Hello,

We make shop furniture, casting moulds and large signs, and we supply equipment to other workshops. Please design an enclosed large-format 3D printer that prints straight from plastic pellets, because filament is too dear for work of this size. We expect to sell 40 a year.

It should print pieces up to 1 m in each direction and up to 120 kg. It has to take ordinary pellets up to 5 mm, and plastics that need up to 260 °C. We want at least 4 litres of plastic an hour, and a head that travels at 150 mm/s or faster. Prints run for days, so nobody should have to refill it by hand.

Everything fixed to the machine must fit on 2.4 x 2.4 m of floor under a 2.3 m ceiling. The gangway in front is 1.2 m wide and no door may swing beyond it. The finished piece must come out at the front, whole. Our hoist lifts 500 kg, and the empty machine has to go in on it.

Each site has one 230 V socket on a 10 A fuse, and compressed air at 8 bar in an 8 mm hose. The rooms are at 15 to 30 °C and dusty from woodworking. People work next to the machine, so the air inside should be filtered, and nobody may reach hot or moving parts while it runs. It needs CE marking, with the electrical equipment to EN 60204-1.

Parts and assembly together should cost no more than about 16,000 euros a machine. At 40 a year we don't want to pay for large tools.

Kind regards

---

**What a metre of print and one socket allow**

1. *Load cases.* The lifts carry a 120 kg piece plus about 115 kg of moving bed (an estimate). The melt is taken at 100 bar. The fuse gives 2.3 kW.

2. *The bed stays cold.* Holding 1 m² at 80 °C in a 25 °C room takes about 2 x 15 W/m²K x 55 K = 1.65 kW. Heaters and power supplies can already draw about 1.65 kW, so both together would overload the fuse. Instead, the piece is printed on a 5 mm base sheet of the same plastic, held by four steel clamps. The sheet is laid before heating; a printed brim would have to be clamped halfway through a print, beside the hot nozzle. The bed has a grid of M6 holes for them.

**Which parts move**

3. *The head moves in x and y, and the bed sinks.* A bed that moves in y needs 2 m of clear depth for a 1 m piece, and it shakes a tall, soft print at every reversal. A gantry that also climbs would load its lifts at every reversal. A sinking bed moves once a layer, and its weight keeps the gear teeth on one flank.

4. *A 2000 mm cube.* In height, the lowest bed surface is at 317 mm, travel takes 1202 mm, and the extruder reaches about 440 mm above its nozzle. That ends near 1960 mm, under the roof. The extruder hangs behind the cross beam; on top of it, it wouldn't fit.

5. *Aluminium frame.* Twelve lengths of steel tube 150 x 100 x 4 would weigh 15.2 kg/m x 21.4 m = 325 kg, which leaves too little of the 500 kg. One hollow 6063 section, 150 x 100 with 2.2 mm walls, serves the frame's eight beams and four posts. Its slots carry rails, racks and wall trims, so the frame needs little machining.

**Lifting the bed**

6. *Racks, not ball screws.* Four ball screws need bearings at both ends of every post, all in line. A bought rack screws into the slot beside the rail, and the motor rides on the bed. A 60:1 worm box rated 16 N m on a pinion of 15 mm radius gives 1.07 kN a corner. A solid 120 kg column, 1 m tall, in a corner of the print area loads the nearest lift with about 0.98 kN. The motors have brakes.

7. *Lift arms.* They are 10 mm steel, arched to pass over the mains conduit. At the arch 48 mm of height remains. Taken as a cantilever from the post, the arm sees 1067 N x 224 mm / 3840 mm³ = 62 MPa.

8. *Bed.* An 8 mm tooling plate lies on seven joists over a welded tube frame. Slotted arms and shims take up the frame's weld errors.

**Moving the head**

9. *Belts, with a motor on each side in y.* The y rails are 1760 mm apart and the blocks on each only 110 mm. With one motor, drag at the far end would lever on those blocks 16 to 1. A pulley turn gives 100 mm, so 200 mm/s needs 1200 rpm through 10:1.

10. *Supply lines.* Cables and hoses cross y in a drag chain along the left wall, and x in a free loop from a boom.

**Melting four litres an hour**

11. *Screw.* It is 21.8 mm across with a 20 mm lead. The feed channel is 6 mm deep for 5 mm pellets, and the metering channel 2.1 mm. At 100 rpm drag flow is ½ x 110 mm/s x 16.3 mm x 2.1 mm = 1.9 cm³/s, or 6.8 L/h before back-pressure. At the servo's 26 N m limit the 9.8 mm root sees 141 MPa in shear.

12. *Heat.* 4 L/h is about 5 kg/h x 400 kJ/kg = 560 W. Three 150 W bands and 220 W of screw work give 670 W.

13. *Thrust.* 10 MPa on a 22 mm bore is 3.8 kN. A 51104 bearing rated 15 kN lasts (15/3.8)³ million turns, about 10,000 h. Barrel and bearing housing are both bolted to the feed block, so this force stays inside the extruder.

14. *Cool inlet.* A 6 mm air gap and a polyimide washer part the barrel from the finned throat. A laminate plate keeps the gearbox's warmth from the pellets.

15. *Pellets.* Air blows them from a bin outside to a receiver on the head whenever a level sensor calls. A hopper on the head would add moving mass and need refilling.

**Keeping people out and fumes in**

16. *Walls.* Twin-wall polycarbonate, 16 mm thick, makes a side wall of 8.4 kg. Solid 4 mm sheet would weigh 14.7 kg.

17. *Two doors.* One door over the 1700 mm opening would block the gangway. Two leaves swing out 0.85 m.

18. *Stopping.* Stop button and door switches drop two contactors in series, and both air valves. A separate limiter, with sensors in the heater bands, cuts the heaters at 320 °C. A fan draws chamber air through carbon.

**Making it at 40 a year**

- Frame, cross beam, trims, mullion and hinge stiles: extruded, sawn, drilled. Dies are cheap, and one section covers 21.4 m of every frame.
- Corners, 320 a year: investment cast steel with milled seats. Milling each from solid would leave 1.9 kg of a 7.9 kg block.
- Doors, gussets, brackets, floor strips, electronics box: laser-cut, and bent where needed, so they need no tools.
- Nut strips: flat bar, sawn and tapped.
- Bed plate, lift plates, head plate, feed block, bearing housing: milled aluminium.
- Screw, barrel, feed bush: 31CrMoV9, turned, nitrided and finished by grinding or honing.
- Receiver, head box, filter drum: printed in PA12, as moulds wouldn't pay.
- Bought: eight servos with one flange size, gearboxes, rails, racks, belts, heaters, sensors, switchgear.

**Putting it together**

1. Join bottom beams and corners on 100 mm blocks, screw on the floor strips, then stand the posts with their rails. Fit the feet and hang the electronics box.
2. Slide on the lifts, then fit racks and top stops.
3. Lower the bed frame between the arms, shim and bolt it, and add the plate.
4. Close the top frame; fit cross beam, drives and belts.
5. Build the extruder on a bench and screw it to the head plate.
6. Fit rear wall, gussets and supply lines, then side walls, roof and doors.
7. Set the top stops with the levelled bed 0.5 mm under the hot nozzle. Test earth, air and stop circuit.

**Checked against the brief**

- 1 m each way: met; 1212 mm in x and y, 1197 mm in z above the base sheet, or about 1115 mm once each lift has its second rail block.
- 120 kg: missed. The gearboxes have a margin of 1.1 at the worst corner, but the single rail block of each lift may also take bending from its arm. That is too little under a load: each lift needs a second rail block, at the cost of about 80 mm of travel, and a larger worm box, still to be sized. The next size would run into the lift arm, so the two must be set further apart, with the motor clear of the drag chain.
- 5 mm pellets: channel 6 mm deep; feeding to be tested.
- 260 °C: heaters and barrel are laid out for 300 °C; to be tested.
- 4 L/h: 670 W melts about 4.8 L/h before heat losses; to be tested.
- 150 mm/s: met, 200 mm/s.
- Days without refilling by hand: automatic feed; to be tested. Each machine comes with a lidded 300 L bin and a suction lance with a venturi, which stand outside. Both must still be added to the parts list. At about 0.6 kg/L the bin holds 180 kg: 120 kg for the heaviest piece, and a rest that the lance may not reach.
- Floor and ceiling: met with the doors shut; about 2.17 m deep over handles and main switch, 2.09 m wide over the mains cord, 2.0 m high.
- Gangway: met, 0.85 m.
- Piece out whole: met, 1700 mm between the jambs.
- 500 kg: not shown yet; specified at 450 kg. The pieces add up to about 441 kg; cables and hoses come on top, and later the stronger lifts and the door locks. Their masses have to be added up before release. Weigh the first machine.
- Socket: to be tested; about 1.65 kW at worst, or 7.2 A, as the power supplies have power-factor correction.
- Air at 8 bar: connection met; consumption to be tested.
- Room temperature, dust and fumes: box and chamber have filters; to be tested.
- Guarding, CE and EN 60204-1: missed, for want of door locks; the rest is to be assessed. There is no floor panel, and an arm could reach through the 40 mm gap under the beams. Steel strips close it to within 8 mm of the floor; they have 5 mm slots, as the chamber breathes through them. Reach through the 128 mm opening round the pellet hose still needs judging. The doors stop the machine but don't lock, so the nozzle can be reached while it is still hot. Locks must hold them until the drives stand and the nozzle is cool. The type of lock, safe signals for standstill and temperature, and a release for anyone shut in have to be worked out. The grip of the base sheet has to be tested. The model has neither the locks nor the stronger lifts; they hold up its release, as do the tests of base sheet and limiter.
- 16,000 euros: not costed; parts and assembly hours must be priced first. The shared section, racks, bent sheet and printed plastic pieces serve it.

Weak spots still open:

- The x loop bends to about 85 mm radius where its hose would like 110 mm, so that hose is a wearing part. The head hanger needs a wider arc, or the loop a hose that may bend to 85 mm. A very soft hose could sag to nozzle height, so its least stiffness has to be specified.
- The drag chain passes about 5 mm from the front left lift motor at full height, so its length mustn't change, and the stronger lifts must leave it more room.
- If a heater relay sticks, the barrel may still coast on after the limiter trips: to an estimated 365 °C if the limiter's sensors sat in the barrel. They are built into the heater bands, which warm first. I can't accept this until a test with a bridged relay has found a trip point that still lets normal heating reach 260 °C.

design.py (build123d, millimetres) builds the pieces and their assembly, and ends with product, the parts list, where each made piece names the folder of its shop programs. Its other words: bodies: what moves as one, the first standing still; joins: how the copies of a body hold; joints: a tree, each at 0 in the pose drawn; stops: copies that meet at the end of a range; couples: gears, screws, belts and cables; order: each copy with the way it comes from, and how far; show: about six seconds of the product at work; carries: the load of its use; yearly: how many are made in a year; spec: the ratings, loads, sizes and flows of such a product; drives: what moves each axis; tools: tool points with their payload; harnesses: wires and cables with their ends, holds and runs, cut to length. Part 1 of 11:

FILE: design.py
"""Enclosed large-format pellet 3D printer: a 2 m cube, a belt-driven gantry under the roof, a screw extruder, and a bed on four rack lifts."""

import math
from collections import namedtuple

from build123d import *


X, Y, Z = Vector(1, 0, 0), Vector(0, 1, 0), Vector(0, 0, 1)
SIDES = (-1, 1)  # left, right
CORNERS = ((-1, -1), (1, -1), (-1, 1), (1, 1))  # front left, front right, rear left, rear right

# ---- Standard parts ----
CLEAR = {3: 3.4, 4: 4.5, 5: 5.5, 6: 6.6, 8: 9}
COUNTERBORE = {4: 8, 5: 10, 6: 11}
COUNTERSINK = 2.24  # ISO 10642: the head, in thread diameters
PITCH = {3: 0.5, 4: 0.7, 5: 0.8, 6: 1, 8: 1.25, 10: 1.5, 12: 1.75}
CAP_HEAD = {3: (5.5, 2.5), 4: (7, 3), 5: (8.5, 4), 6: (10, 5), 8: (13, 6)}  # ISO 4762: diameter, key
BUTTON_HEAD = {3: (5.7, 2), 4: (7.6, 2.5), 5: (9.5, 3), 6: (10.5, 4), 8: (14, 5)}  # ISO 7380: diameter, key
NUT = {3: (5.5, 2.4), 4: (7, 3.2), 5: (8, 4.7), 6: (10, 5.2), 8: (13, 6.8), 12: (18, 6)}  # across flats, height; M12 is the thin one
CLINCH = {4: (5.4, 7.9), 5: (6.4, 8.7)}  # shank, body
CLINCH_STANDOFF = {3: 4.2, 4: 7.1}
KEY_W, KEY_L, KEY_SINK, KEY_RISE = 5, 40, 3, 2.3  # DIN 6885 for a shaft of 14
SHAFT_D = 14
Keyed = namedtuple("Keyed", "d width sink rise")  # a shaft with its parallel key
KEYED_14, KEYED_18 = Keyed(SHAFT_D, KEY_W, KEY_SINK, KEY_RISE), Keyed(18, 6, 3.5, 2.8)
END_WASHER_D, END_WASHER_T, END_TAP = 20, 2, 13
SHAFT_PLAY = 0.02  # a made shaft in a hub of H7
STUD_L, LUG_T = 12, 1  # M5 earth studs, and the ring terminals under their nuts
TOOTHED_D, TOOTHED_T = 10, 0.8  # the toothed washer under a ring terminal, pressed flat
RIVET_NUT_D, RIVET_NUT_L = 6, 10  # M4, with a flush head
SADDLE_SCREW, SADDLE_T = 11, 2  # a tie saddle: its screw lies so far before the tie
ANCHOR_STEM, ANCHOR_BARB, ANCHOR_DRILL = 6, 7.4, 6.2  # a tie anchor snaps into slot I6, or into a hole in a wall of 3

# ---- Frame ----
SIZE = 2000
HALF = SIZE / 2
FLOOR_GAP = 40
PROFILE_W, PROFILE_H, PROFILE_R = 150, 100, 65
PROFILE_WALL = 2.2
PROFILE_LINE, PROFILE_LINE_R = 0.3, 10  # depth and radius of the shallow flutes beside the round
INNER, OPENING = HALF - PROFILE_H, HALF - PROFILE_W
SILL, LINTEL = FLOOR_GAP + PROFILE_H, SIZE - PROFILE_H
BEAM_L, POST_L, MID_Z = 2 * INNER, LINTEL - SILL, (SILL + LINTEL) / 2
SLOT_MOUTH, SLOT_LIP, SLOT_FLOOR, SLOT_W, SLOT_BEVEL = 6.2, 3, 9.75, 16.3, 4  # slot I6
TRIM_SLOT, RAIL_SLOT, RACK_SLOT, GANTRY_SLOT = 27, 55, 89, 120  # from the profile's outer faces
SLOT_NUT_L, SLOT_NUT_W, SLOT_NUT_T, STRIP_END = 17, 10, 5, 8
PORTS = ((22, 22), (89, 22), (22, 89), (73, 73))  # M8 screw ports, from the corner's inner vertex
PORT_CORE, PORT_BOSS, PORT_TAP = 6.8, 13, 26
CORNER_T, CORNER_FILLET, EYE_AT, EYE_THREAD = 10, 3, 50, 10
CORNER_SEATS = (Plane.XY, Plane.YZ, Plane.ZX)
FOOT_AT, FOOT_D, FOOT_H, FOOT_THREAD = 47, 70, 76, 12
FOOT_BLOCK_T, FOOT_BLOCK_FROM, FOOT_BLOCK_TO = 24, (15, 62), (86, 97)
GUSSET_LEG, GUSSET_NIB, GUSSET_T, GUSSET_R, GUSSET_FLANGE, GUSSET_Y = 460, 20, 4, 5, 55, 905
GUSSET_MIDDLE, GUSSET_STRIP_HOLES = 250, (-170, 0, 170)
GUSSET_HOLES = [GUSSET_MIDDLE + a for a in GUSSET_STRIP_HOLES]
GUSSET_TIES, GUSSET_TIE_HOLE = {"far": (40, 400), "near": (40, 260), "inner": (90, 260), "valve": (90, 330)}, 6  # from the post and from the beam
FRAME_EARTH_X = -700

# ---- Fume filter, on the upper right gusset ----
FILTER_AT, FILTER_D, FILTER_DEPTH, FILTER_WALL, FILTER_COLUMN = (130, 190), 120, 40, 3, 12
FILTER_BORE, FILTER_FAN_T, FILTER_LID_T = FILTER_D - 2 * FILTER_WALL, 38, 2
FILTER_HOLES = [(52.5 * i, 52.5 * j) for i, j in CORNERS]  # fan 120
FILTER_LID_HOLES = FILTER_HOLES[::3]
GRILLE_SLOT, GRILLE_PITCH, GRILLE_ROWS = 6, 9, 11

# ---- Walls and roof ----
PANEL_T, FLUTE, PANEL_SKIN, PANEL_RIB, PANEL_PLAY = 16, 20, 0.8, 0.8, 6
TRIM_T, TRIM_DEPTH, TRIM_WIDE, TRIM_LOW = 2, 36, 45, 12
TRIM_CHANNEL, TRIM_LEAD = 17.2, (0.7, 2.5)  # coated, it leaves the thickest sheet 0.4 of play; the lead-in of its lips
TRIM_HOLES = (-735, -245, 245, 735)
SIDE_W, SIDE_Y, REAR_W = OPENING + INNER, (INNER - OPENING) / 2, 2 * OPENING
UPRIGHT_L, UPRIGHT_Z = POST_L - TRIM_WIDE - TRIM_LOW, MID_Z - (TRIM_WIDE - TRIM_LOW) / 2
PANEL_H = POST_L - PANEL_PLAY
PANEL_Z = SILL + TRIM_T + PANEL_H / 2
WALL_BOLT_AT, WALL_BOLT_DROP = SIDE_W / 2 - 25, 30
WALL_RIVET, WALL_RIVET_D, WALL_RIVET_HOLE = (0, WALL_BOLT_DROP, 0), 4.8, 5
SLEEVE_D, SLEEVE_HEAD, SLEEVE_TAP, SLEEVE_HOLE = 7, 13, 13, 9  # the bolts' sleeve nuts bear on the metal, so the hollow sheet isn't crushed and can grow
WALL_BOLTS, TRIM_SCREWS = [(0, WALL_BOLT_DROP, s * WALL_BOLT_AT) for s in SIDES], [(TRIM_SLOT, 0, z) for z in TRIM_HOLES]
MULLION_OUT, MULLION_IN, MULLION_CORE, MULLION_DEPTH = 84, 72, 20, 38
MULLION_BACK = 5  # the wall that the cleats are screwed to
MULLION_BOLT_X, MULLION_BOLT_Z, MULLION_NUT_HOLE = 24, 1089, 14  # the nuts reach the sheets through the inner lips
MULLION_BOLTS = [(s * MULLION_BOLT_X, 0, MULLION_BOLT_Z - UPRIGHT_Z) for s in SIDES]
MULLION_NUTS = [(x, -TRIM_CHANNEL - 2 * TRIM_T, z) for x, _, z in MULLION_BOLTS]
CLEAT_FOOT, CLEAT_H, CLEAT_HOLE = 28, 68, 58  # the angles that hold the mullion's ends
MULLION_TAPS = [(0, -MULLION_DEPTH, z - UPRIGHT_Z) for z in (SILL + CLEAT_HOLE, LINTEL - CLEAT_HOLE)]
REAR_PANEL_W = OPENING - MULLION_CORE / 2 - PANEL_PLAY / 2
REAR_PANEL_X = (MULLION_CORE + REAR_PANEL_W) / 2
GLAND_Y, GLAND_Z, GLAND_THREAD, GLAND_D, CONDUIT_D, CONDUIT_BORE = 760, 207, 50, 72, 28, 23

# ---- Doors and console ----
JAMB_W, JAMB_T = 50, 4
JAMB_HOLES = (-740, -380, 60, 380, 740)  # from mid-height, clear of the hinges
DOOR_GAP, DOOR_T, DOOR_FLANGE = 3, 2, 25
DOOR_W, DOOR_H = INNER - JAMB_W - 1.5 * DOOR_GAP, POST_L - 8
DOOR_X = (DOOR_GAP + DOOR_W) / 2
WINDOW_X, WINDOW_Z, WINDOW_R = (52, 798), (156, 1848), 6
STILE_L, STILE_DEPTH, STILE_R = DOOR_H - 4 * DOOR_T, 40, 3  # closed sections behind each leaf's borders
MEETING_STILE_W, MEETING_STILE_WALL = 30, 2
HINGE_STILE_W, HINGE_STILE_WALL, HINGE_STILE_FRONT = 20, 3, 7.5  # the hinges' screws are tapped into its front wall
CONSOLE_X, CONSOLE_Z = -391, 1598  # corner of the control plate in the left window
PANE_T, TAPE_T = 4, 2  # the elastic tape takes up the pane's growth, 1.8 over 25 K
PANE_LAPS, TAPE_LAPS = (15, 10, 8), (15, 8, 8)  # at stiles and top, at the foot, where the pane stands on the leaf's flange, and round the console
HINGE_X, HINGE_OUT, HINGE_Z = INNER - JAMB_W - DOOR_GAP / 2, 6, (182, 1001, 1820)
HINGE_SIZE, HINGE_T, HINGE_HOLE, HINGE_KNUCKLE, HINGE_PIN = 50, 5, 15, 11, 5
DOOR_SWING = 180
HANDLE_X, HANDLE_Z, HANDLE_SPAN, HANDLE_OUT, HANDLE_D = 25, 1003, 160, 35, 12
CATCH_X, CATCH_W, CATCH_H, CATCH_FACE, CATCH_HOLE, STRIKE_HOLE_Y = 58, 40, 20, 34, 11, 15
INTERLOCK_X, INTERLOCK_W, INTERLOCK_DEPTH, INTERLOCK_H, INTERLOCK_GAP, INTERLOCK_PORT = 110, 50, 24, 20, 5, 14
CATCH_STRIP_HOLES = [i * x + j * CATCH_HOLE for x in (CATCH_X, INTERLOCK_X) for i, j in CORNERS]
SEAL_W, SEAL_H, JAMB_SEAL = 8, 5.5, 10
BRUSH_AT, BRUSH_BACK, BRUSH_PILE = 8, (0.8, 7), (2.4, 2.5)  # between the leaves: depth; heights and widths; a flange swings 0.6 into the gap
DOOR_STUD, JAMB_EARTH_Z = (800, 17), 420  # in the leaf's bottom flange: x, and depth behind the front; the strap's screw in the jamb
SCREEN_AT, SCREEN_W, SCREEN_H, SCREEN_HOLES, SCREEN_EAR = (-684, 1783), 220, 135, (266, 175), 0.8
SCREEN_SCREWS = [(SCREEN_AT[0] + i * SCREEN_HOLES[0] / 2, SCREEN_AT[1] + j * SCREEN_HOLES[1] / 2) for i, j in CORNERS]
CONSOLE_SCREWS = [*SCREEN_SCREWS, (-411, 1617)]
SWITCH_AT, STOP_AT, DEVICE_D, DEVICE_HOLE = (-485, 1830), (-485, 1732), 22, 22.3  # 22 mm devices
STOP_TRAVEL, STOP_DISC_D, STOP_DISC_T = 5, 58, 1
USB_AT, USB_HOLE, USB_MOUTH = ((-499, 1645), (-471, 1645)), 14, (7, 15)
COVER_AT, COVER_W, COVER_H, COVER_T, STANDOFF_L = (-612.5, 1746), 424, 278, 1.5, 60
COVER_DEPTH = SCREEN_EAR + STANDOFF_L + COVER_T
COVER_SOCKET = (COVER_W / 2 - 15, 32, -COVER_H / 2)

# ---- Electronics box ----
BOX_X, BOX_Z, BOX_L, BOX_W, BOX_FRONT, BOX_SLOPE, BOX_T, BOX_LIP = -54, 8, 1040, 250, 150, 13, 1.5, 24
BOX_REAR = BOX_FRONT + BOX_W * math.tan(math.radians(BOX_SLOPE))
LID_W = BOX_W / math.cos(math.radians(BOX_SLOPE))
LID = Plane((0, -BOX_W / 2, (BOX_FRONT + BOX_REAR) / 2), X, Z.rotate(Axis.X, BOX_SLOPE))  # the lid's underside, from the box's rear bottom edge
LID_HOLES = [(x, s * (LID_W / 2 - 14)) for x in (-507, -169, 169, 507) for s in SIDES]
BOX_STRIP_HOLES = (-470, 0, 470)
BOX_HOLES = [(x, FLOOR_GAP + v - BOX_Z) for x in BOX_STRIP_HOLES for v in (TRIM_SLOT, RACK_SLOT)]
BOX_ENTRY, BOX_ENTRY_THREAD = (GLAND_Y - OPENING, 120), 32  # conduit entry in the left end
BOX_VENT_AT, BOX_VENTS, BOX_VENT_PITCH, BOX_VENT = (-212, 75), 15, 8, (50, 5)  # the slots of the outlet filter's pocket
OUTLET_MAT, OUTLET_LAP = (62, 130, 10), 6
BOX_FAN_AT, BOX_FAN_T, BOX_FLOOR_STUD = (-BOX_W / 2, 85), 38, (-350, -160, 0)
BOX_FAN_CUTOUT, BOX_FAN_FRAME, BOX_FAN_PROUD, BOX_FAN_DEPTH = 124, 148, 16, 58  # a snap-in filter fan

# ---- Floor guards, on the inner faces of the bottom beams: x along the slot, y up from its middle ----
GUARD_T, GUARD_TAB, GUARD_Y, GUARD_ROWS_Y, GUARD_PITCH = 2, 16, (BOX_Z - FLOOR_GAP - TRIM_SLOT, -17), -43, 64
GUARD_L, GUARD_HOLES = 2 * OPENING - 8, (-736, -544, -320, -96, 96, 320, 544, 736)
GUARD_REAR = ((-712, 268), (658, 376))  # to the left and right of the electronics box: middle and length
GUARD_OPENING = (9 * GUARD_PITCH, 11 * GUARD_PITCH)  # round the pellet hose

# ---- Main switch, air service unit and valves, outside on the back of the rear left post ----
SERVICE_AT, MAIN_SWITCH_Z, REGULATOR_Z = 110, 1200, 720  # from the machine's left side; heights
MAIN_SWITCH_SIZE, MAIN_SWITCH_HOLE, SERVICE_EAR = (96, 200, 90), 108, 4
MAIN_KNOB_AT, MAIN_WINDOW_AT, MAIN_GLAND_X, MAIN_GLAND_L, MAIN_SWITCH_TURN = 48, -45, 24, 22, 90
REGULATOR_X, REGULATOR_HOLE, DUMP_VALVE_AT, AIR_PIPE = (-74, 32), 20, -42, (22, -25)  # inlet and outlet; the pipe: off the post, and under the screws
VALVES_Z, VALVES_L, VALVES_DEPTH, VALVE_HOLES = 500, 70, 48, (-58, 30)
VALVE_PORTS = {"feed": (20, -10, 8), "probe1": (-18, 10, 4), "probe2": (-18, -4, 4)}  # x, z, hose
VALVE_INLET, VALVE_SOCKET = (VALVES_L / 2, -12, -10), (-36, -28, -35)
GROMMET_AT, GROMMET_D, GROMMET_BORE = (-770, 660), 22, 15  # where the probe's hoses and the valves' lead pass the rear wall
CORD_TIE_AT, CORD_TIE_Z = 90, (800, 440)  # on the post's left face, from the machine's back
SERVICE_NUTS = [*[(SERVICE_AT, 0, MID_Z - MAIN_SWITCH_Z + s * MAIN_SWITCH_HOLE) for s in SIDES], *[(SERVICE_AT + s * REGULATOR_HOLE, 0, MID_Z - REGULATOR_Z) for s in SIDES],
                *[(SERVICE_AT, 0, MID_Z - VALVES_Z - z) for z in VALVE_HOLES]]
CORD_NUTS = [(0, CORD_TIE_AT, MID_Z - z - SADDLE_SCREW) for z in CORD_TIE_Z]

# ---- Gear plate, in the box: x as the box's, y from the plate's middle ----
GEAR_X, GEAR_W, GEAR_T, GEAR_RISE = (-310, 485), 196, 3, 8
GEAR_HOLES = [(x, 58 * s) for x in (-300, 212, 475) for s in SIDES]
DIN_W, DIN_H, DIN_WEB, DIN_T, DIN_X = 35, 7.5, 27, 1, (-305, 200)  # top-hat rail EN 60715
DIN_SCREWS = [(x, 0) for x in (-280, -50, 185)]
DUCT_W, DUCT_H, DUCT_WALL, DUCT_SLOT, DUCT_PITCH = 25, 40, 1.5, 8, 12.5
DUCT_Y, DUCT_X = (GEAR_W - DUCT_W) / 2, {-1: (-188, 150), 1: (-275, 450)}  # in front for mains, behind for low voltage
DUCT_SCREWS = [(x - 25 * k, s * DUCT_Y) for s in SIDES for x, k in zip(DUCT_X[s], SIDES)]
MAINS_D, CORD_CLIP_AT, CORD_CLIP_HOLE = 8.5, (-295, -DUCT_Y), 12
Module = namedtuple("Module", "width height depth nose shoulder poles pitch tiers")  # a device on the rail; depths from the rail's face
RAIL_GEAR = {
    "End clip": Module(5, 45, 28, 20, 20, 0, 0, 0),
    "Earth block": Module(45, 48, 42, 30, 32, 7, 6, 1),
    "Mains filter": Module(54, 85, 60, 63, 44, 3, 18, 1),
    "Heater breaker": Module(18, 85, 68, 45, 44, 2, 9, 1),
    "Control supply": Module(40, 125, 113, 105, 100, 3, 7.5, 1),
    "Contactor": Module(45, 58, 73, 35, 51, 4, 10, 2),
    "Servo supply": Module(96, 125, 132, 105, 115, 6, 7.5, 1),
    "Limiter": Module(36, 90, 58, 45, 40, 6, 5.5, 2),
    "Heater relay": Module(12.5, 90, 76, 60, 50, 2, 5.5, 1),
    "Safety relay": Module(45, 100, 115, 80, 95, 9, 4.5, 2),
}
RAIL_ROW = ("End clip", "Earth block", "Mains filter", "End clip", "Control supply", "End clip", "Contactor", "Contactor", "End clip", "Servo supply", "End clip",
            "Heater breaker", "Limiter", *["Heater relay"] * 3, "Safety relay", "End clip")  # the low clips keep an air gap beside each supply

# ---- Boards. A port: its middle, and the nets of its pins ----
PCB_T, PCB_HOLE, PCB_R = 1.6, 3.2, 3
CONTROLLER_AT, CONTROLLER_SIZE, CONTROLLER_STANDOFF = 345, (210, 100), 10
CONTROLLER_HOLES = [(x, 45 * s) for x in (-100, 0, 100) for s in SIDES]
BRANCHES = {"HEAD": 1, "YL": 2, "YR": 2, "BED": 3, "X": 1}  # in the order of BOX_SOCKETS; each CAN line has the controller in its middle and a branch at each end
TRUNKS = ("HEAD", "BED")  # the branches that also take 24 V
CONTROLLER_PORTS = {
    "J1": ((-82, -38), ["+24V_IN", "GND"]),
    "J2": ((-84, 32), ["+48V", "+48V", "GND", "GND"]),
    **{f"J{n}": ((x, 32), [f"+48V_{name}", "GND", f"CAN{line}_H", f"CAN{line}_L", *[f"+24V_{name}", "GND"] * (name in TRUNKS)])
       for n, (x, (name, line)) in enumerate(zip((-54, -21, 7, 40, 73), BRANCHES.items()), 3)},
    "J8": ((-35, -38), ["+24V_PANEL", "GND", "CAN3_H", "CAN3_L", "+24V_PANEL", "GND", "+24V_PANEL", "GND", "+24V_PANEL", "FILTER"]),
    "J9": ((50, -38), ["+24V_GEAR", "GND", "SSR1", "SSR2", "SSR3", "SAFE", "TRIP", "+24V_GEAR", "FEED", "PROBE", "+24V_GEAR", "COOL"]),
}
HEAD_BOARD_AT, HEAD_BOARD_SIZE, HEAD_BOARD_RISE = (-66, 166), (56, 88), 5
HEAD_BOARD_HOLES = [(23.5 * i, 39.5 * j) for i, j in CORNERS]
HEAD_PORTS = {
    "J1": ((8, 39), ["+24V", "GND", "CANH", "CANL"]),
    "J2": ((0, -27), [f"TC{n}{pole}" for n in (1, 2, 3) for pole in "-+"]),
    "J3": ((0, -39), [*["+24V", "BEAD_FANS"] * 4, "+24V", "GND"]),
    "J4": ((6, 30), ["+24V", "GND", "LEVEL", "+24V", "GND", "TOUCH"]),
}

# ---- Guides and drives ----
RAIL_W, RAIL_H, RAIL_WAIST, RAIL_PITCH, RAIL_GRIP = 20, 17.5, 14.6, 60, 9  # rail 20
BLOCK_H, BLOCK_W, BLOCK_L, BLOCK_STEEL, BLOCK_GAP = 30, 44, 77.5, 50.5, 4.6  # square block 20
BLOCK_HOLES = [(18 * i, 16 * j) for i, j in CORNERS]  # along, across
BUFFER_D, BUFFER_H, BUFFER_GRIP = 24, 26, 12
TOP_STOP_X, TOP_STOP_HOLES, TOP_STOP_W, TOP_STOP_H = (10, 22, 60), (30, 52), 15, 42  # the bed's upper stops, from the end of the rail
STOP_SCREW_AT, STOP_SCREW_L = 36, 25  # off the post; it meets the lift plate's edge
HOME_D, HOME_L, HOME_THREAD_L, HOME_GAP, HOME_EARLY = 8, 45, 35, 0.8, 5  # sensor M8 x 1; it trips so far before the buffer
HOME_T, HOME_FLANGE, HOME_ARM, HOME_SCREWS = 2, 31, (5, 23), (36, 56)  # the gantry's sensor brackets, from the end of the rail
HOME_AT = Vector((BLOCK_STEEL - BLOCK_L) / 2 - HOME_EARLY, BLOCK_W / 2 + HOME_GAP, sum(HOME_ARM) / 2)
LIFT_RAIL_L, GANTRY_RAIL_L, BLOCK_SPREAD = 1280, 1400, 110
MOTOR_SQ, MOTOR_CIRCLE, MOTOR_SPIGOT, MOTOR_FLANGE, MOTOR_SHAFT = 60, 70, 50, 7.5, 30  # servo 60
MOTOR_SHORT, MOTOR_LONG, MOTOR_SOCKET = 80, 110, (39, 30)  # the socket: off the axis, and from the rear end
MOTOR_INPUT = (35, 8)  # the home sensor's socket, likewise
PLANET_L, PLANET_CIRCLE, PLANET_SPIGOT, PLANET_SHAFT, PLANET_RATIO = 70, 52, 40, 35, 10  # planetary 60
WORM_CENTRES, WORM_FACE, WORM_HUB, WORM_SPIGOT, WORM_CIRCLE, WORM_FLANGE, WORM_FOOT = 30, 29, 63, 55, 65, 55, 40  # worm box 030
WormBox = namedtuple("WormBox", "centres face hub spigot circle clock flange foot top sleeve bore")
LIFT_BOX = WormBox(WORM_CENTRES, WORM_FACE, WORM_HUB, WORM_SPIGOT, WORM_CIRCLE, 0, WORM_FLANGE, WORM_FOOT, 57, 25, KEYED_14)
SCREW_BOX = WormBox(40, 36.5, 78, 60, 75, 45, 70, 50, 71.5, 30, KEYED_18)  # worm box 040
LIFT_RATIO, SCREW_RATIO = 60, 30

# ---- Bed and lifts ----
BED_Z, BED_L, BED_W, BED_T = 620, 1890, 1400, 8
BAR, BAR_STOCK, JOISTS, BED_R = 20, 5, 7, 3
JOIST_X = [(k / (JOISTS - 1) - 0.5) * (BED_L - BAR) for k in range(JOISTS)]
JOIST_HOLES = (-570, 0, 570)
TUBE_H, TUBE_W, TUBE_WALL, FRAME_W, CROSS_TUBE_Y = 100, 50, 3, 1340, 215
TUBE_Z, SIDE_TUBE_L = BED_Z - BED_T - BAR - TUBE_H / 2, FRAME_W - 2 * TUBE_W
SHIM_T, SHIM_RIM, ARM_FLOAT = 3, 12, 3  # shims of 0 to 6 take up the welded frame's length, and the arms' slots its squareness
FRAME_L = BED_L - 2 * SHIM_T
CLAMP_X, CLAMP_Y = (150, 350, 550), (50, 150, 350, 550)  # to either side; tapped M6 for the part clamps
BED_EYES = [(780 * i, 500 * j) for i, j in CORNERS]  # tapped M8 for lifting eyes
BED_SCREWS, CLAMP_HOLES = [(x, y) for x in JOIST_X for y in JOIST_HOLES], [(i * x, j * y) for i, j in CORNERS for x in CLAMP_X for y in CLAMP_Y]
CLAMP_TOE, CLAMP_HEEL, CLAMP_FOOT, CLAMP_W, CLAMP_T, CLAMP_SLOT = 40, 60, 10, 20, 6, (-20, 35)
TILT_AT, TILT_SIZE, TILT_HOLE, TILT_EAR, TILT_PORT = (-270, 31), (44, 30, 20), 29, 4, (-9, 14)  # on the rear tube
BED_EARTH_AT, BED_EARTH_TAP = (-770, BAR / 2, 0), 12  # on the rear rim
WELD_VENT = 5
REAR_TIES, SIDE_TIES, LINK_TIES, LINK_DROP = (-350, 200, 750), (500, -30, -560), (110, -140), 35  # the cables' anchors along the bed's tubes
LIFT_X, LIFT_Z = HALF - RAIL_SLOT, BED_Z - 84  # rail's middle; pinion's axis
LIFT_SEAT = {-1: -OPENING, 1: INNER}  # y of the rails' seats, front and rear
MODULE, PINION_TEETH, PRESSURE_ANGLE, BACKLASH = 1.5, 20, 20, 0.12
PINION_R, RACK_PITCH = MODULE * PINION_TEETH / 2, math.pi * MODULE
PINION_AT, PINION_GAP, PINION_W, PINION_NECK = 60, 1, 16, 20
RACK_W, RACK_H, RACK_TEETH, RACK_GRIP, RACK_HOLES = 15, 20, 276, 8, (-625, -375, -125, 125, 375, 625)
RACK_HOLE_AT = RACK_SLOT - RAIL_SLOT - (PINION_AT - PINION_R)  # behind the pitch line
RACK_RISE = 64 * RACK_PITCH  # the rack's middle above the pinion
LIFT_PLATE_X, LIFT_PLATE_H, LIFT_PLATE_T, LIFT_SINK = (-24, 102), 88, 15, 6.5
LIFT_FACE = BLOCK_H + LIFT_PLATE_T
LIFT_HOME, LIFT_EAR, LIFT_EAR_T, LIFT_PLATE_R, PINION_HOLE, SPIGOT_SEAT = (RACK_SLOT - RAIL_SLOT, 56), 12, 10, 8, 36, 3  # the home sensor: across, and below the pinion
DOG_SQ, DOG_TOE, DOG_HEEL = 22, 22, 8  # what that sensor sees
DOG_AT = -LIFT_HOME[1] + HOME_EARLY - DOG_TOE  # its screw, from the pinion at the bottom of the travel
PINION_SHOULDER = LIFT_FACE + WORM_FACE - WORM_HUB / 2 - PINION_GAP
PINION_KEY, PINION_END, PINION_SEAT = PINION_SHOULDER + WORM_HUB / 2, PINION_SHOULDER + WORM_HUB - 0.5, SHAFT_D - SHAFT_PLAY
PINION_PROFILE = [(PINION_NECK, PINION_W), (PINION_NECK, PINION_SHOULDER), (PINION_SEAT, PINION_SHOULDER), (PINION_SEAT, PINION_END - 1), (PINION_SEAT - 2, PINION_END)]
ARM_L, ARM_T, ARM_SCREWS, ARM_TAP = 340, 10, (-33, 0, 33), 15
ARM_BOLT_X, ARM_BOLT_Z = (265, 320), (-19, 31)
ARM_BOLTS = [(along, up) for along in ARM_BOLT_X for up in ARM_BOLT_Z]
ARM_NUT_HOLE = 22  # for the socket wrench
ARM_TIE = (133, 28)  # the moving end of the bed's cable
ARM_SADDLE_TAP = (ARM_TIE[0], -ARM_T / 2, ARM_TIE[1] - SADDLE_SCREW)
SIDE_TUBE_BOLTS = [(LIFT_SEAT[s] - s * (LIFT_FACE + along), 0, LIFT_Z + up - TUBE_Z) for s in SIDES for along, up in ARM_BOLTS]
ARM_ARCH = ((30, -44), (68, -4), (122, -4), (160, -44))  # passes over the conduit at the bottom of the travel

# ---- Gantry ----
NOZZLE = Vector(0, -100, 1520)
HEAD_BACK, HEAD_PLATE_T = -45, 10  # the head plate's rear face, from the nozzle's axis
CROSS_L, CROSS_W, CROSS_H, CROSS_R, CROSS_WALL = 1850, 110, 120, 50, 2.5
CROSS_RECESS, CROSS_RAIL_SLOT, CROSS_TOP_SLOT, CROSS_DRIVE_SLOT = (12, 50), 82, 30, 66  # the belt runs in the recess
CROSS_PORTS, CROSS_TAP, CAP_T = ((7, 102), (103, 62), (19.5, 19.5)), 14, 2
CAP_PORTS = CROSS_PORTS[:2]
TRUCK_X, TRUCK_W, TRUCK_T, TRUCK_SINK = (-110, 26), 170, 12, 5.5
TRUCK_HOLES = [(x, s * CROSS_TOP_SLOT) for x in (-95, -45) for s in SIDES]
Y_RAIL_X = HALF - GANTRY_SLOT
CROSS_TOP = LINTEL - BLOCK_H - TRUCK_T
CROSS_Z, CROSS_REAR = CROSS_TOP - CROSS_H, NOZZLE.Y + HEAD_BACK - HEAD_PLATE_T - BLOCK_H
CROSS_Y, CROSS_FRONT = CROSS_REAR - CROSS_W / 2, CROSS_REAR - CROSS_W
BELT_PITCH, BELT_W, BELT_LAND, BELT_BACK, PULLEY_TEETH = 5, 15, 15.35, 17, 20  # 5M; radii on the pulley
PULLEY_L, PULLEY_HUB, PULLEY_FLANGE, PULLEY_GAP, BELT_RISE = 28, 8, 36, 1, 19
DRIVE_PLATE_T, DRIVE_OFFSET, DRIVE_PLATE_W, DRIVE_PITCH, IDLER_NOSE = 8, 52, 76, 30, 14
DRIVE_HOLES = (-DRIVE_PITCH, 0, DRIVE_PITCH)
TENSION_GAP, TENSION_X, TENSION_L, TENSION_EAR, JACK_OFFSET, JACK_L = 8, (-20, -8, 8), 46, 12, 14, 30  # the jack slackens by 8 and pushes by 10
TENSION_HOLES = ((TENSION_L - DRIVE_PITCH) / 2, (TENSION_L + DRIVE_PITCH) / 2)
X_BELT_SPAN, Y_BELT_SPAN, Y_BELT_X = 1760, 1650, Y_RAIL_X - DRIVE_OFFSET
JAW_L, JAW_H, JAW_T, JAW_GROOVES, JAW_GROOVE_W, JAW_GROOVE_DEPTH = 74, 34, 6, 14, 3, 2.2  # seven teeth of each end of the belt
JAW_HOLES = [(20 * i, 12 * j) for i, j in CORNERS]
ANCHOR_T, ANCHOR_HOLE, ANCHOR_TAP, ANCHOR_BELT, SPACER_T = 12, 10, 12, BLOCK_H + BELT_RISE, 5
ANCHOR_X = -DRIVE_OFFSET - BELT_BACK - ANCHOR_T / 2  # from the y rail
LIGHT_L, LIGHT_W, LIGHT_H = 1500, 14, 8

# ---- Head: heights above the nozzle's tip ----
NOZZLE_BORE, NOZZLE_THREAD, NOZZLE_D, NOZZLE_TOP = 5, 27, 22, 44  # M27 x 1.5
NOZZLE_FLATS, NOZZLE_HEX, NOZZLE_NECK = 19, 28, 29  # a socket reaches the flats through the heat cone's mouth, and the thread comes out by it
BORE, BARREL_D, BARREL_Z, BARREL_FLANGE, BARREL_CIRCLE = 22, 36, (32, 191), 186, 44  # four screws clock the flange, and draw it up to the feed block
THERMAL_D, THERMAL_GAP, THERMAL_SEAT, PILOT_PLAY = 36, 6, 2, 0.04  # the washer centres the barrel on the throat and holds the two apart
HEATER_Z, HEATER_W, HEATER_LUGS, SENSOR_RISE = (46, 92, 138), 32, 14, 38
SENSOR_THREAD, SENSOR_PITCH, SENSOR_CORE, SENSOR_TAP, SENSOR_DEPTH = 6, 0.75, 5.2, 3.3, 4.5  # a flat-bottomed port: the tip seats on 2.5 of wall
SENSOR_NOSE, SENSOR_L = 1.5, 18
HEATER_D, HEATER_SCREW = BARREL_D + 8, (BARREL_D / 2 + 10, HEATER_W / 2)
HEATER_OUTLET, HEATER_BUSH_D, HEATER_BUSH_L = Vector(4.5, BARREL_D / 2 + 16, HEATER_W - 5), 6, 12  # a ceramic bush on one lug keeps the lead off the band
JACKET_T, JACKET_TOP = 5, 180
THROAT_D, THROAT_Z, THROAT_ROOT, FINS, FIN_PITCH = 52, (BARREL_Z[1] + THERMAL_GAP, 227), 34, 4, 6
FINE_PITCH, RELIEF_W, RELIEF_OVER = 1.5, 3, 0.5  # thread relief, DIN 76
THROAT_BORE, THROAT_SEAT, BARREL_SEAT = 27, THROAT_Z[0] + THERMAL_SEAT, BARREL_Z[1] - THERMAL_SEAT
BUSH_Z, BUSH_NOSE, BUSH_MOUTH, BUSH_PRESS = (BARREL_SEAT + 2, 238), 25, 30, 0.05  # the feed bush lines the throat, and the washer but for a lip
BUSH_PLAY, COLLAR_BORE = 0.1, BORE + 0.5  # round and under the bush's nose; the feed block round the screw's collar
FIN_GAPS = [(THROAT_Z[0] + (k + 1) * FIN_PITCH, THROAT_Z[0] + (k + 1.5) * FIN_PITCH) for k in range(FINS)]
THERMAL_BORE, THERMAL_T = BORE + 0.2, THROAT_SEAT - BARREL_SEAT
SENSOR_PORTS = [Vector(0, BARREL_D / 2, z + SENSOR_RISE) for z in HEATER_Z]  # for the control; the limiter's sensors are built into the heater bands
SCREW_D, COLLAR_D, SCREW_LEAD, FLIGHT_W, FLIGHT_FROM, FLIGHT_TURNS = 21.8, 21.9, 20, 3, 48, 12  # the flight runs out in the collar
METER_ROOT, FEED_ROOT, METER_TO, FEED_FROM, JOURNAL_D = 17.6, 9.8, 100, 190, 20
FEED_Z, FEED_W, FEED_WAIST, FEED_REAR, FEED_FLANGE, FEED_TAP = (THROAT_Z[1], 318), 110, 64, 50, 10, 10
CHAMBER_D, CHAMBER_TOP, INLET_D, INLET_FLOOR = 35, 285, 26, (0, 7, 250)  # the inlet falls at 45 degrees toward the axis
FEED_EARS = [(s * 48, z) for s in SIDES for z in (240, 266)]
FEED_BOLTS = [(s * 45, y) for s in SIDES for y in (-15, 30)]
HEAD_EARTH_AT = (FEED_WAIST / 2, -12, 240)
LEAK_OFF_D, LEAK_OFF_Z = 6, 299  # conveying air that passes the collar leaves here, under the seal
TERMINAL_BOX_AT, TERMINAL_BOX_SIZE, TERMINAL_BOX_GRIP = Vector(FEED_WAIST / 2, 27.5, 275), (45, 50, 30), 8  # the heaters' terminals, on the feed block
TERMINAL_BOX_HOLES, TERMINAL_INLET, TERMINAL_OUTLETS = ((-16.5, -19), (16.5, 19)), (-36.5, 10, 18), ((-5, -35, 22), (10, -35, 22), (10, -35, 8), (-5, -35, 8))  # the glands' mouths
FEED_TIE, WAIST_TIE, SPINE_TIE = Vector(0, FEED_REAR, 248), Vector(-FEED_WAIST / 2, 25, 255), Vector(-80, HEAD_BACK, 255)
HOUSING_W, HOUSING_TOP, HOUSING_SPIGOT, HOUSING_STEP, HOUSING_RECESS, HOUSING_GRIP, HOUSING_TAP = 80, 360, 50, 3, 3.5, 16, 18
HOUSING_PLAY = 0.1  # of its milled pilot in the feed block
BARRIER_T = 5  # the laminate that keeps the gearbox's warmth from the pellets' inlet
HOUSING_FOOT, PILOT_FOOT = FEED_Z[1] + BARRIER_T, FEED_Z[1] - HOUSING_STEP
SHAFT_SEAL_D, SHAFT_SEAL_H, THRUST_RING_D, THRUST_RING_T = 40, 7, 34, 4
GREASE_BORE, GREASE_TAP, GREASE_RELIEF = 5, 8, 3
THRUST_BALL_BEARING_BORE = 20  # bore of the shaft washer
THRUST_BALL_BEARING_OD = 35  # outside diameter of the housing washer
THRUST_BALL_BEARING_H = 10  # height
THRUST_BALL_BEARING_HB = 21  # bore of the housing washer, clear of the shaft
THRUST_BALL_BEARING_R = 0.3  # smallest corner radius of the washers
THRUST_BALL_BEARING_BALL = 5.556  # ball diameter
THRUST_BALL_BEARING_N = 13  # balls
RADIAL_D, BEARING_H = 42, 12  # 6004
HOUSING_PILOT, HOUSING_BORE, THRUST_SEAT, RADIAL_SHOULDER = HOUSING_SPIGOT - HOUSING_PLAY, JOURNAL_D + 3, THRUST_BALL_BEARING_OD + 1, RADIAL_D - 5
COLLAR_TOP = PILOT_FOOT + SHAFT_SEAL_H + 2
THRUST_Z, RADIAL_Z = COLLAR_TOP + THRUST_RING_T, HOUSING_TOP - HOUSING_STEP - BEARING_H
GREASE_INLET, GREASE_OUTLET = ((x, y, THRUST_Z + THRUST_BALL_BEARING_H / 2) for x, y in ((-FEED_W / 2, 0), (0, HOUSING_W / 2)))
GEARBOX_Z = HOUSING_TOP + SCREW_BOX.face
DRIVE_FAN, DRIVE_FAN_T, DRIVE_FAN_BORE, DRIVE_FAN_AT, DRIVE_FAN_FOOT = 60, 25, 57, Vector(-72, 3, GEARBOX_Z), (-17, 76)  # the foot: its inner edge and its width
DRIVE_FAN_HOLES = [(25 * i, 25 * j) for i, j in CORNERS]
SCREW_FLOAT = 0.2  # the screw's end washer stays clear of the worm wheel, so that the thrust bearing alone takes the melt's push
SCREW_TOP = GEARBOX_Z + SCREW_BOX.hub / 2 + SCREW_FLOAT
SCREW_KEY = SCREW_TOP - 1 - KEY_L / 2  # close under the end washer, in a seat that is open at the top
SCREW_TIP = [(2, 37), (METER_ROOT, FLIGHT_FROM - 2)]
SCREW_SEAT, SCREW_WASHER_D = SCREW_BOX.bore.d - SHAFT_PLAY, 25
SCREW_SHANK = [(COLLAR_D, COLLAR_TOP), (JOURNAL_D, COLLAR_TOP), (JOURNAL_D, RADIAL_Z + BEARING_H), (SCREW_SEAT, RADIAL_Z + BEARING_H), (SCREW_SEAT, SCREW_TOP - 1), (SCREW_SEAT - 2, SCREW_TOP)]
NOZZLE_CONE = [(NOZZLE_BORE + 2, 0), (NOZZLE_D, 17), (NOZZLE_D, NOZZLE_NECK), (NOZZLE_THREAD, BARREL_Z[0])]
NOZZLE_END, NOZZLE_FUNNEL = [(NOZZLE_THREAD, NOZZLE_TOP - 1), (NOZZLE_THREAD - 2, NOZZLE_TOP)], [(BORE - 3, NOZZLE_TOP), (NOZZLE_BORE, NOZZLE_TOP - 7)]
SHROUD_W, SHROUD_DEPTH, SHROUD_Y, SHROUD_WALL, SHROUD_Z = 60, 80, 10, 2, 70
TIE_RODS = [(23 * i, SHROUD_Y + 33 * j) for i, j in CORNERS]
FAN, FAN_T, FAN_BORE, FAN_TILT, THROAT_FAN_Z = 40, 28, 37, 40, 204
SHROUD_VENT, SHROUD_SLOT = (44, 23, THROAT_FAN_Z + 5.5), (24, 181)  # the window in front: size and height; the leads' slot behind: width and top
SHROUD_TIE, SHROUD_TIE_HOLE, SHROUD_TIE_BRIDGE = (30, 100), 4, 10  # y and z of the tie for the fans' leads, on the left wall
SHROUD_TIE_HOLES = [(-SHROUD_W / 2, SHROUD_TIE[0], SHROUD_TIE[1] + s * SHROUD_TIE_BRIDGE / 2) for s in SIDES]
SHROUD_HOLE = (SHROUD_W / 2, -12, 200)  # in the right wall
FAN_HOLES = [(16 * i, 16 * j) for i, j in CORNERS]
FAN_SCREWS = FAN_HOLES[::3]
BRACKET_T, BRACKET_HALF, BRACKET_TAB, FAN_DOWN = 2, 54, 49, 27
CONE_T, CONE_PROFILE, CONE_HOLES = 1, ((15, 20), (18, 20), (41, 44), (41, 67.5), (52, 67.5)), ((41, 24), (-41, 24), (0, -47.5))
HEAD_PLATE_X, HEAD_PLATE_Z, HEAD_TAIL_X, HEAD_TAIL_Z, HEAD_SINK = (-98, 92), (215, 342), -32, 117, 5.2
HEAD_BOX_W, HEAD_BOX_DEPTH, HEAD_BOX_WALL, HEAD_BOX_BOSS, HEAD_BOX_SCREWS = 64, 50, 2.5, 12, ((-90, 157), (-42, 157))
HEAD_BOX_NOTCH, HEAD_BOX_NOTCH_X, HEAD_BOARD_TAP, SHELF_TAP = (16, 38), (-66, -74), 7, 12  # the leads' ways out, below and above
HEAD_BOARD_SCREWS = [(HEAD_BOARD_AT[0] - x, HEAD_BACK, HEAD_BOARD_AT[1] + y) for x, y in HEAD_BOARD_HOLES]
HEAD_BOARD_NOTCH, HEAD_BOARD_NOTCHES = HEAD_BOX_BOSS + 2, [(HEAD_BOARD_AT[0] - x, z - HEAD_BOARD_AT[1]) for x, z in HEAD_BOX_SCREWS]
PROBE_AT, PROBE_LUG, PROBE_STROKE = (-112, -20, 131), 6, 125  # mini cylinder 10, nose M12 x 1.25
RECEIVER_WALL, RECEIVER_FLANGE = 3, 5
RECEIVER_W = INLET_D + 2 * RECEIVER_WALL
RECEIVER_OUT = ((50, 270), (130, 350), (130, 430), (75, 430), (75, 365), (66, 356), (66, 332), (50, 316))
RECEIVER_IN = ((50, 293), (127, 370), (127, 381), (78, 381), (78, 364), (69, 355), (69, 330.5), (50, 311.5))  # above the inlet's axis; the floor is the inlet's own round
VENT_SLIT, VENT_SLITS, VENT_PITCH = (24, 1.5), 16, 3  # the sieve that holds the pellets back, under the air's dome
VENT_AT, VENT_D, VENT_NECK, CARTRIDGE_D, CARTRIDGE_L = (105, 407), 40, 20, 60, 130  # the dome's spigot, and the dust filter on it
RECEIVER_SCREWS = [(25 * s, z) for s in SIDES for z in (278, 308)]
HOSE_AT, HOSE_BORE, HOSE_SPIGOT, CUFF_D, LEVEL_AT = (104, 364), 16, 22, 28, (84, 340)  # the spigot has the hose's bore, so that no pellet meets a step
CUFF_GRIP, CUFF_BAND = 20, 9  # on the spigot, and as far on the hose
LEVEL_THREAD, LEVEL_BUSH_D, LEVEL_BUSH_L = 18, 21, 8  # sensor M18 x 1
SHELF_T, SHELF_X, SHELF_FRONT, SHELF_SCREWS = 6, (-98, 44), -131, (-80, -27, 26)
PLUG_AT, PLUG_L, PLUG_W, PLUG_BASE_H, PLUG_HOOD_H, PLUG_GLAND = (-27, -100), 112, 43, 32, 52, 22  # heavy-duty plug, 24 ways
PLUG_HOLES, PLUG_FOOT_W = [(64 * i, 23.5 * j) for i, j in CORNERS], 57
PLUG_ENTRY_D, PLUG_ENTRY_L = 18, 16  # two glands M16 at each end of the base
PLUG_ENTRIES = [Vector(i * (PLUG_L / 2 + PLUG_ENTRY_L), 10 * j, 17) for i, j in CORNERS]  # limiter, screw servo, signals, heaters

# ---- Lines and their holds ----
HOSE_D, AIR_D, HEAD_CABLE_D, BED_CABLE_D, SERVO_CABLE_D, UMBILICAL_D = 22, 4, 10, 10, 6, 36
POWER_CABLE_D, HEATER_CABLE_D = 8, 7  # the first: for a servo behind a fuse of 10 A
SENSOR_CABLE_D, SIGNAL_CABLE_D, THIN_BUNDLE_D, SILL_BUNDLE_D, BOX_BUNDLE_D, SUPPLY_HOSE_D = 4, 6, 9, 10, 20, 8
FAN_LEAD_D, HEATER_LEAD_D, BRANCH_CABLE_D, CONTROL_CABLE_D = 2, 3.6, 5, {2: 2.8, 3: 3.6, 4: 3.9, 8: 5}  # the last by the number of cores
HANGER_T, HANGER_W, HANGER_JOG, HANGER_REACH, BED_LOOP_Z = 2, 30, 22, 52, 870  # reach: from the profile's edge to the tie
UMBILICAL_AT, UMBILICAL_BEND, UMBILICAL_SWEEP, UMBILICAL_LEAN = Vector(130, 13, 238), 85, 100, 32  # its bend at the head, from the nozzle's tip; it aims the loop upward, clear of the print
HEAD_HANGER_SCREWS, HEAD_HANGER_TOP = ((80, 222), (80, 236)), 35  # the top: up the slope from that start
MOUNT_SQ, MOUNT_H, TIE_HOLE, TIE_BRIDGE = 28, 6, 7, 15
BOX_SOCKETS = ((-30, 45), (-30, 90), (-30, 135), (-78, 55), (-124, 55))  # head, left y, right y, bed, x
SOCKET_L, SOCKET_THREAD, SOCKET_BACK = 22, 20, 10
SIGNAL_SOCKETS = ((-66, 88), (-162, 40), (-162, 70), (-138, 92), (-66, 168))  # filter fan, console, interlocks, gantry light, valves
SIGNAL_L, SIGNAL_THREAD, BOX_STUDS, SMALL_PORT_L = 13, 16, ((-62, 20), (-170, 112)), 7  # the studs earth the frame and the gantry
HEATER_SOCKET, LIMIT_SOCKET = (-140, 136), (-30, 174)  # mains and the limiter's thermocouples each have their own
JUNCTION_X, JUNCTION_L, JUNCTION_W, JUNCTION_H, JUNCTION_HOLE, OUTLET_PITCH, OUTLET_L = -600, 160, 60, 34, 36, 36, 14
JUNCTION_PORT = 14
END_TUBE_TAPS = [(x, TUBE_W / 2, z) for s in SIDES for x, z in ((JUNCTION_X, s * JUNCTION_HOLE), (TILT_AT[0] + s * TILT_HOLE, TILT_AT[1]))]
LOOP_X = -955  # the umbilical climbs the left gussets, and crosses y in a drag chain along the left wall
TROUGH_Z, TROUGH_W, TROUGH_H, TROUGH_TAB, TROUGH_HOLE, TROUGH_TIES = 1564, 52, 36, 60, 48, (100, 270, 450)
TROUGH_NOTCH, TROUGH_NOTCHES = 6, ((-822, -735), (660, 872))  # for the left lifts' motors and the bed's cable, at the top of their travel

CHAIN_R, CHAIN_W, CHAIN_H, CHAIN_ROOM, CHAIN_PITCH, CHAIN_LINKS, CHAIN_END, CHAIN_TIE = 135, 46, 48, 38, 52, 21, 40, 30  # it reaches the front buffer, where its bend clears the lift's motor; the ties stand so far outside its end brackets
CHAIN_HOLES = (12, 28)  # from the end of each bracket
CARRIER_W, CARRIER_H, CARRIER_HOLE, CARRIER_TIE = 76, 50, 9 - CROSS_L / 2, 180  # the tie: behind the middle of the cross beam, level with its top
CARRIER_WEB, CARRIER_SPUR = LOOP_X + (CHAIN_W + HANGER_T) / 2 + 1, (130, -10)  # the tie of the lines that branch off to the gantry
BOOM_SQ, BOOM_WALL, BOOM_EDGE, BOOM_BEND, BOOM_TIP, BOOM_RISE = 25, 2, 3, 75, 150, 12  # the tip rises by so many degrees
BOOM_X, BOOM_Y, BOOM_TIES = (-755, 65), (-39, 331), (-110, -420, -740)  # the tube's middle line, y from the cross beam's middle
BOOM_FOOT_X, BOOM_FOOT_T, BOOM_HEEL = (-769, -712), 6, -722  # the plate that it is welded to, which ends short of the head's travel, and its second pair of screws
GANTRY_EARTH_X = -820  # in the slot of the x rail
BOOM_HOLES = [(x, s * CROSS_TOP_SLOT) for x in (BOOM_X[0], BOOM_HEEL) for s in SIDES]
CROSS_STRIP_HOLES = [CARRIER_HOLE, *[-Y_RAIL_X - x for x, _ in TRUCK_HOLES[::2]], BOOM_X[0], BOOM_HEEL]

# ---- The work on the bed: a three-bladed spiral rotor ----
BASE_SHEET, ROTOR_H, ROTOR_HUB, ROTOR_BEAD, ROTOR_TURN = (260, 200, 5), 847, 53, 8, 202
ROTOR_BLADE = ((-15, 30, 790, 470), (0, 36, 760, 430), (60, 100, 690, 330), (120, 182, 608, 245), (180, 282, 526, 160), (240, 378, 428, 85), (300, 468, 326, 30), (350, 520, 240, 14))  # angle, rim's radius and height, root's height

LEAST_LAYER = 0.5
GANTRY_REACH = (GANTRY_RAIL_L - BLOCK_SPREAD - BLOCK_L) / 2
X_RANGE = [-GANTRY_REACH - NOZZLE.X, GANTRY_REACH - NOZZLE.X]
Y_RANGE = [-GANTRY_REACH - NOZZLE.Y, GANTRY_REACH - NOZZLE.Y]
Z_UP = NOZZLE.Z - LEAST_LAYER - BED_Z
Z_RANGE = [Z_UP - (LIFT_RAIL_L - BLOCK_L), Z_UP]
LIFT_RAIL_RISE = sum(Z_RANGE) / 2

LOW = (Align.CENTER, Align.CENTER, Align.MIN)
HIGH = (Align.CENTER, Align.CENTER, Align.MAX)
CUT = Mode.SUBTRACT


# ======== Features ========
def at(point, way=Z, x=None):
    """The place at a point whose z points along way."""
    return Plane(origin=point, x_dir=x, z_dir=way).location


def ring(circle, count=4, start=45):
    return [(circle / 2 * math.cos(a), circle / 2 * math.sin(a)) for a in (math.radians(start + 360 * k / count) for k in range(count))]


def block(xs, ys, zs, mode=Mode.ADD):
    with Locations((sum(xs) / 2, sum(ys) / 2, sum(zs) / 2)):
        Box(abs(xs[1] - xs[0]), abs(ys[1] - ys[0]), abs(zs[1] - zs[0]), mode=mode)


def about(size, middle=0):
    return middle - size / 2, middle + size / 2


def boss(points, way, d, length, mode=Mode.ADD):
    with Locations(*[at(p, way) for p in points]):
        Cylinder(d / 2, length, align=LOW, mode=mode)


def drill(points, way, d, depth):
    boss(points, way, d, depth, CUT)


def disc(d, z0, z1, mode=Mode.ADD):
    boss([(0, 0, z0)], Z, d, z1 - z0, mode)


def counterbore(points, way, thread, depth, sink):
    drill(points, way, CLEAR[thread], depth)
    drill(points, way, COUNTERBORE[thread], sink)


def countersink(points, way, thread, depth):
    drill(points, way, CLEAR[thread], depth)
    with Locations(*[at(p, way) for p in points]):
        Cone(COUNTERSINK * thread / 2, thread / 2, 0.62 * thread, align=LOW, mode=CUT)


def outline(points, radius=0):
    """A flat face through the points, its corners rounded."""
    area = sum(a[0] * b[1] - a[1] * b[0] for a, b in zip(points, [*points[1:], points[0]]))
    face = Face(Wire.make_polygon([Vector(*p) for p in (points if area > 0 else points[::-1])]))
    return face.fillet_2d(radius, face.vertices()) if radius else face


def oblong(xs, ys, radius=0):
    return outline([(xs[0], ys[0]), (xs[1], ys[0]), (xs[1], ys[1]), (xs[0], ys[1])], radius)


def rounded(face, corners):
    """The face with a radius at each of the corners (x, y, radius)."""
    for x, y, radius in corners:
        face = face.fillet_2d(radius, [face.vertices().sort_by_distance((x, y, 0))[0]])
    return face


def prism(face, plane, span, mode=Mode.ADD):
    """A face drawn on a plane, extruded between two distances from it."""
    extrude(plane.offset(span[0]) * face, amount=span[1] - span[0], dir=plane.z_dir, mode=mode)


def hexagon(flats, z0, z1, mode=Mode.ADD):
    prism(outline(ring(flats / math.cos(math.pi / 6), 6, 0)), Plane.XY, (z0, z1), mode)


def turned(profile, mode=Mode.ADD):
    """A profile of (diameter, z), revolved about z."""
    revolve(Plane.XZ * outline([(d / 2, z) for d, z in profile]), Axis.Z, mode=mode)


def folded(points, t, radius=None):
    """The section of a sheet along a middle line; the inside radius of its bends is one thickness, unless given."""
    line, radius = [Vector(*p) for p in points], radius or t
    normals = [Z.cross(b - a).normalized() for a, b in zip(line, line[1:])]
    pairs = list(zip([normals[0], *normals], [*normals, normals[-1]]))
    edge = {s: [p + (m + n) * (s * t / 2 / (1 + m.dot(n))) for p, (m, n) in zip(line, pairs)] for s in SIDES}
    bends = [(p.X, p.Y, radius if s * m.cross(n).Z > 0 else radius + t) for s in SIDES for p, (m, n) in zip(edge[s][1:-1], pairs[1:-1])]
    return rounded(outline([(p.X, p.Y) for p in edge[-1] + edge[1][::-1]]), bends)


def tray(w, h, depth, t):
    """A sheet whose outer face lies on y = 0, with four flanges folded toward +y."""
    for across, along, plane in ((w, h, Plane.XY), (h, w, Plane.ZY)):
        a = (across - t) / 2
        prism(folded([(-a, depth), (-a, t / 2), (a, t / 2), (a, depth)], t), plane, about(along - 4 * t))


def keyed_bore(z0, z1, keyed=KEYED_14):
    disc(keyed.d, z0, z1, CUT)
    block((0, keyed.d / 2 + keyed.rise), about(keyed.width), (z0, z1), CUT)


def key_shape(length, width):
    return oblong(about(width), about(length), width / 2 - 0.01)


def key_seat(z, length, mode=CUT, keyed=KEYED_14):
    """The room of a parallel key on the +x side of a shaft, or the key itself."""
    prism(key_shape(length, keyed.width), Plane.YZ.shift_origin((0, 0, z)), (keyed.d / 2 - keyed.sink, keyed.d / 2 - keyed.sink + keyed.width), mode)
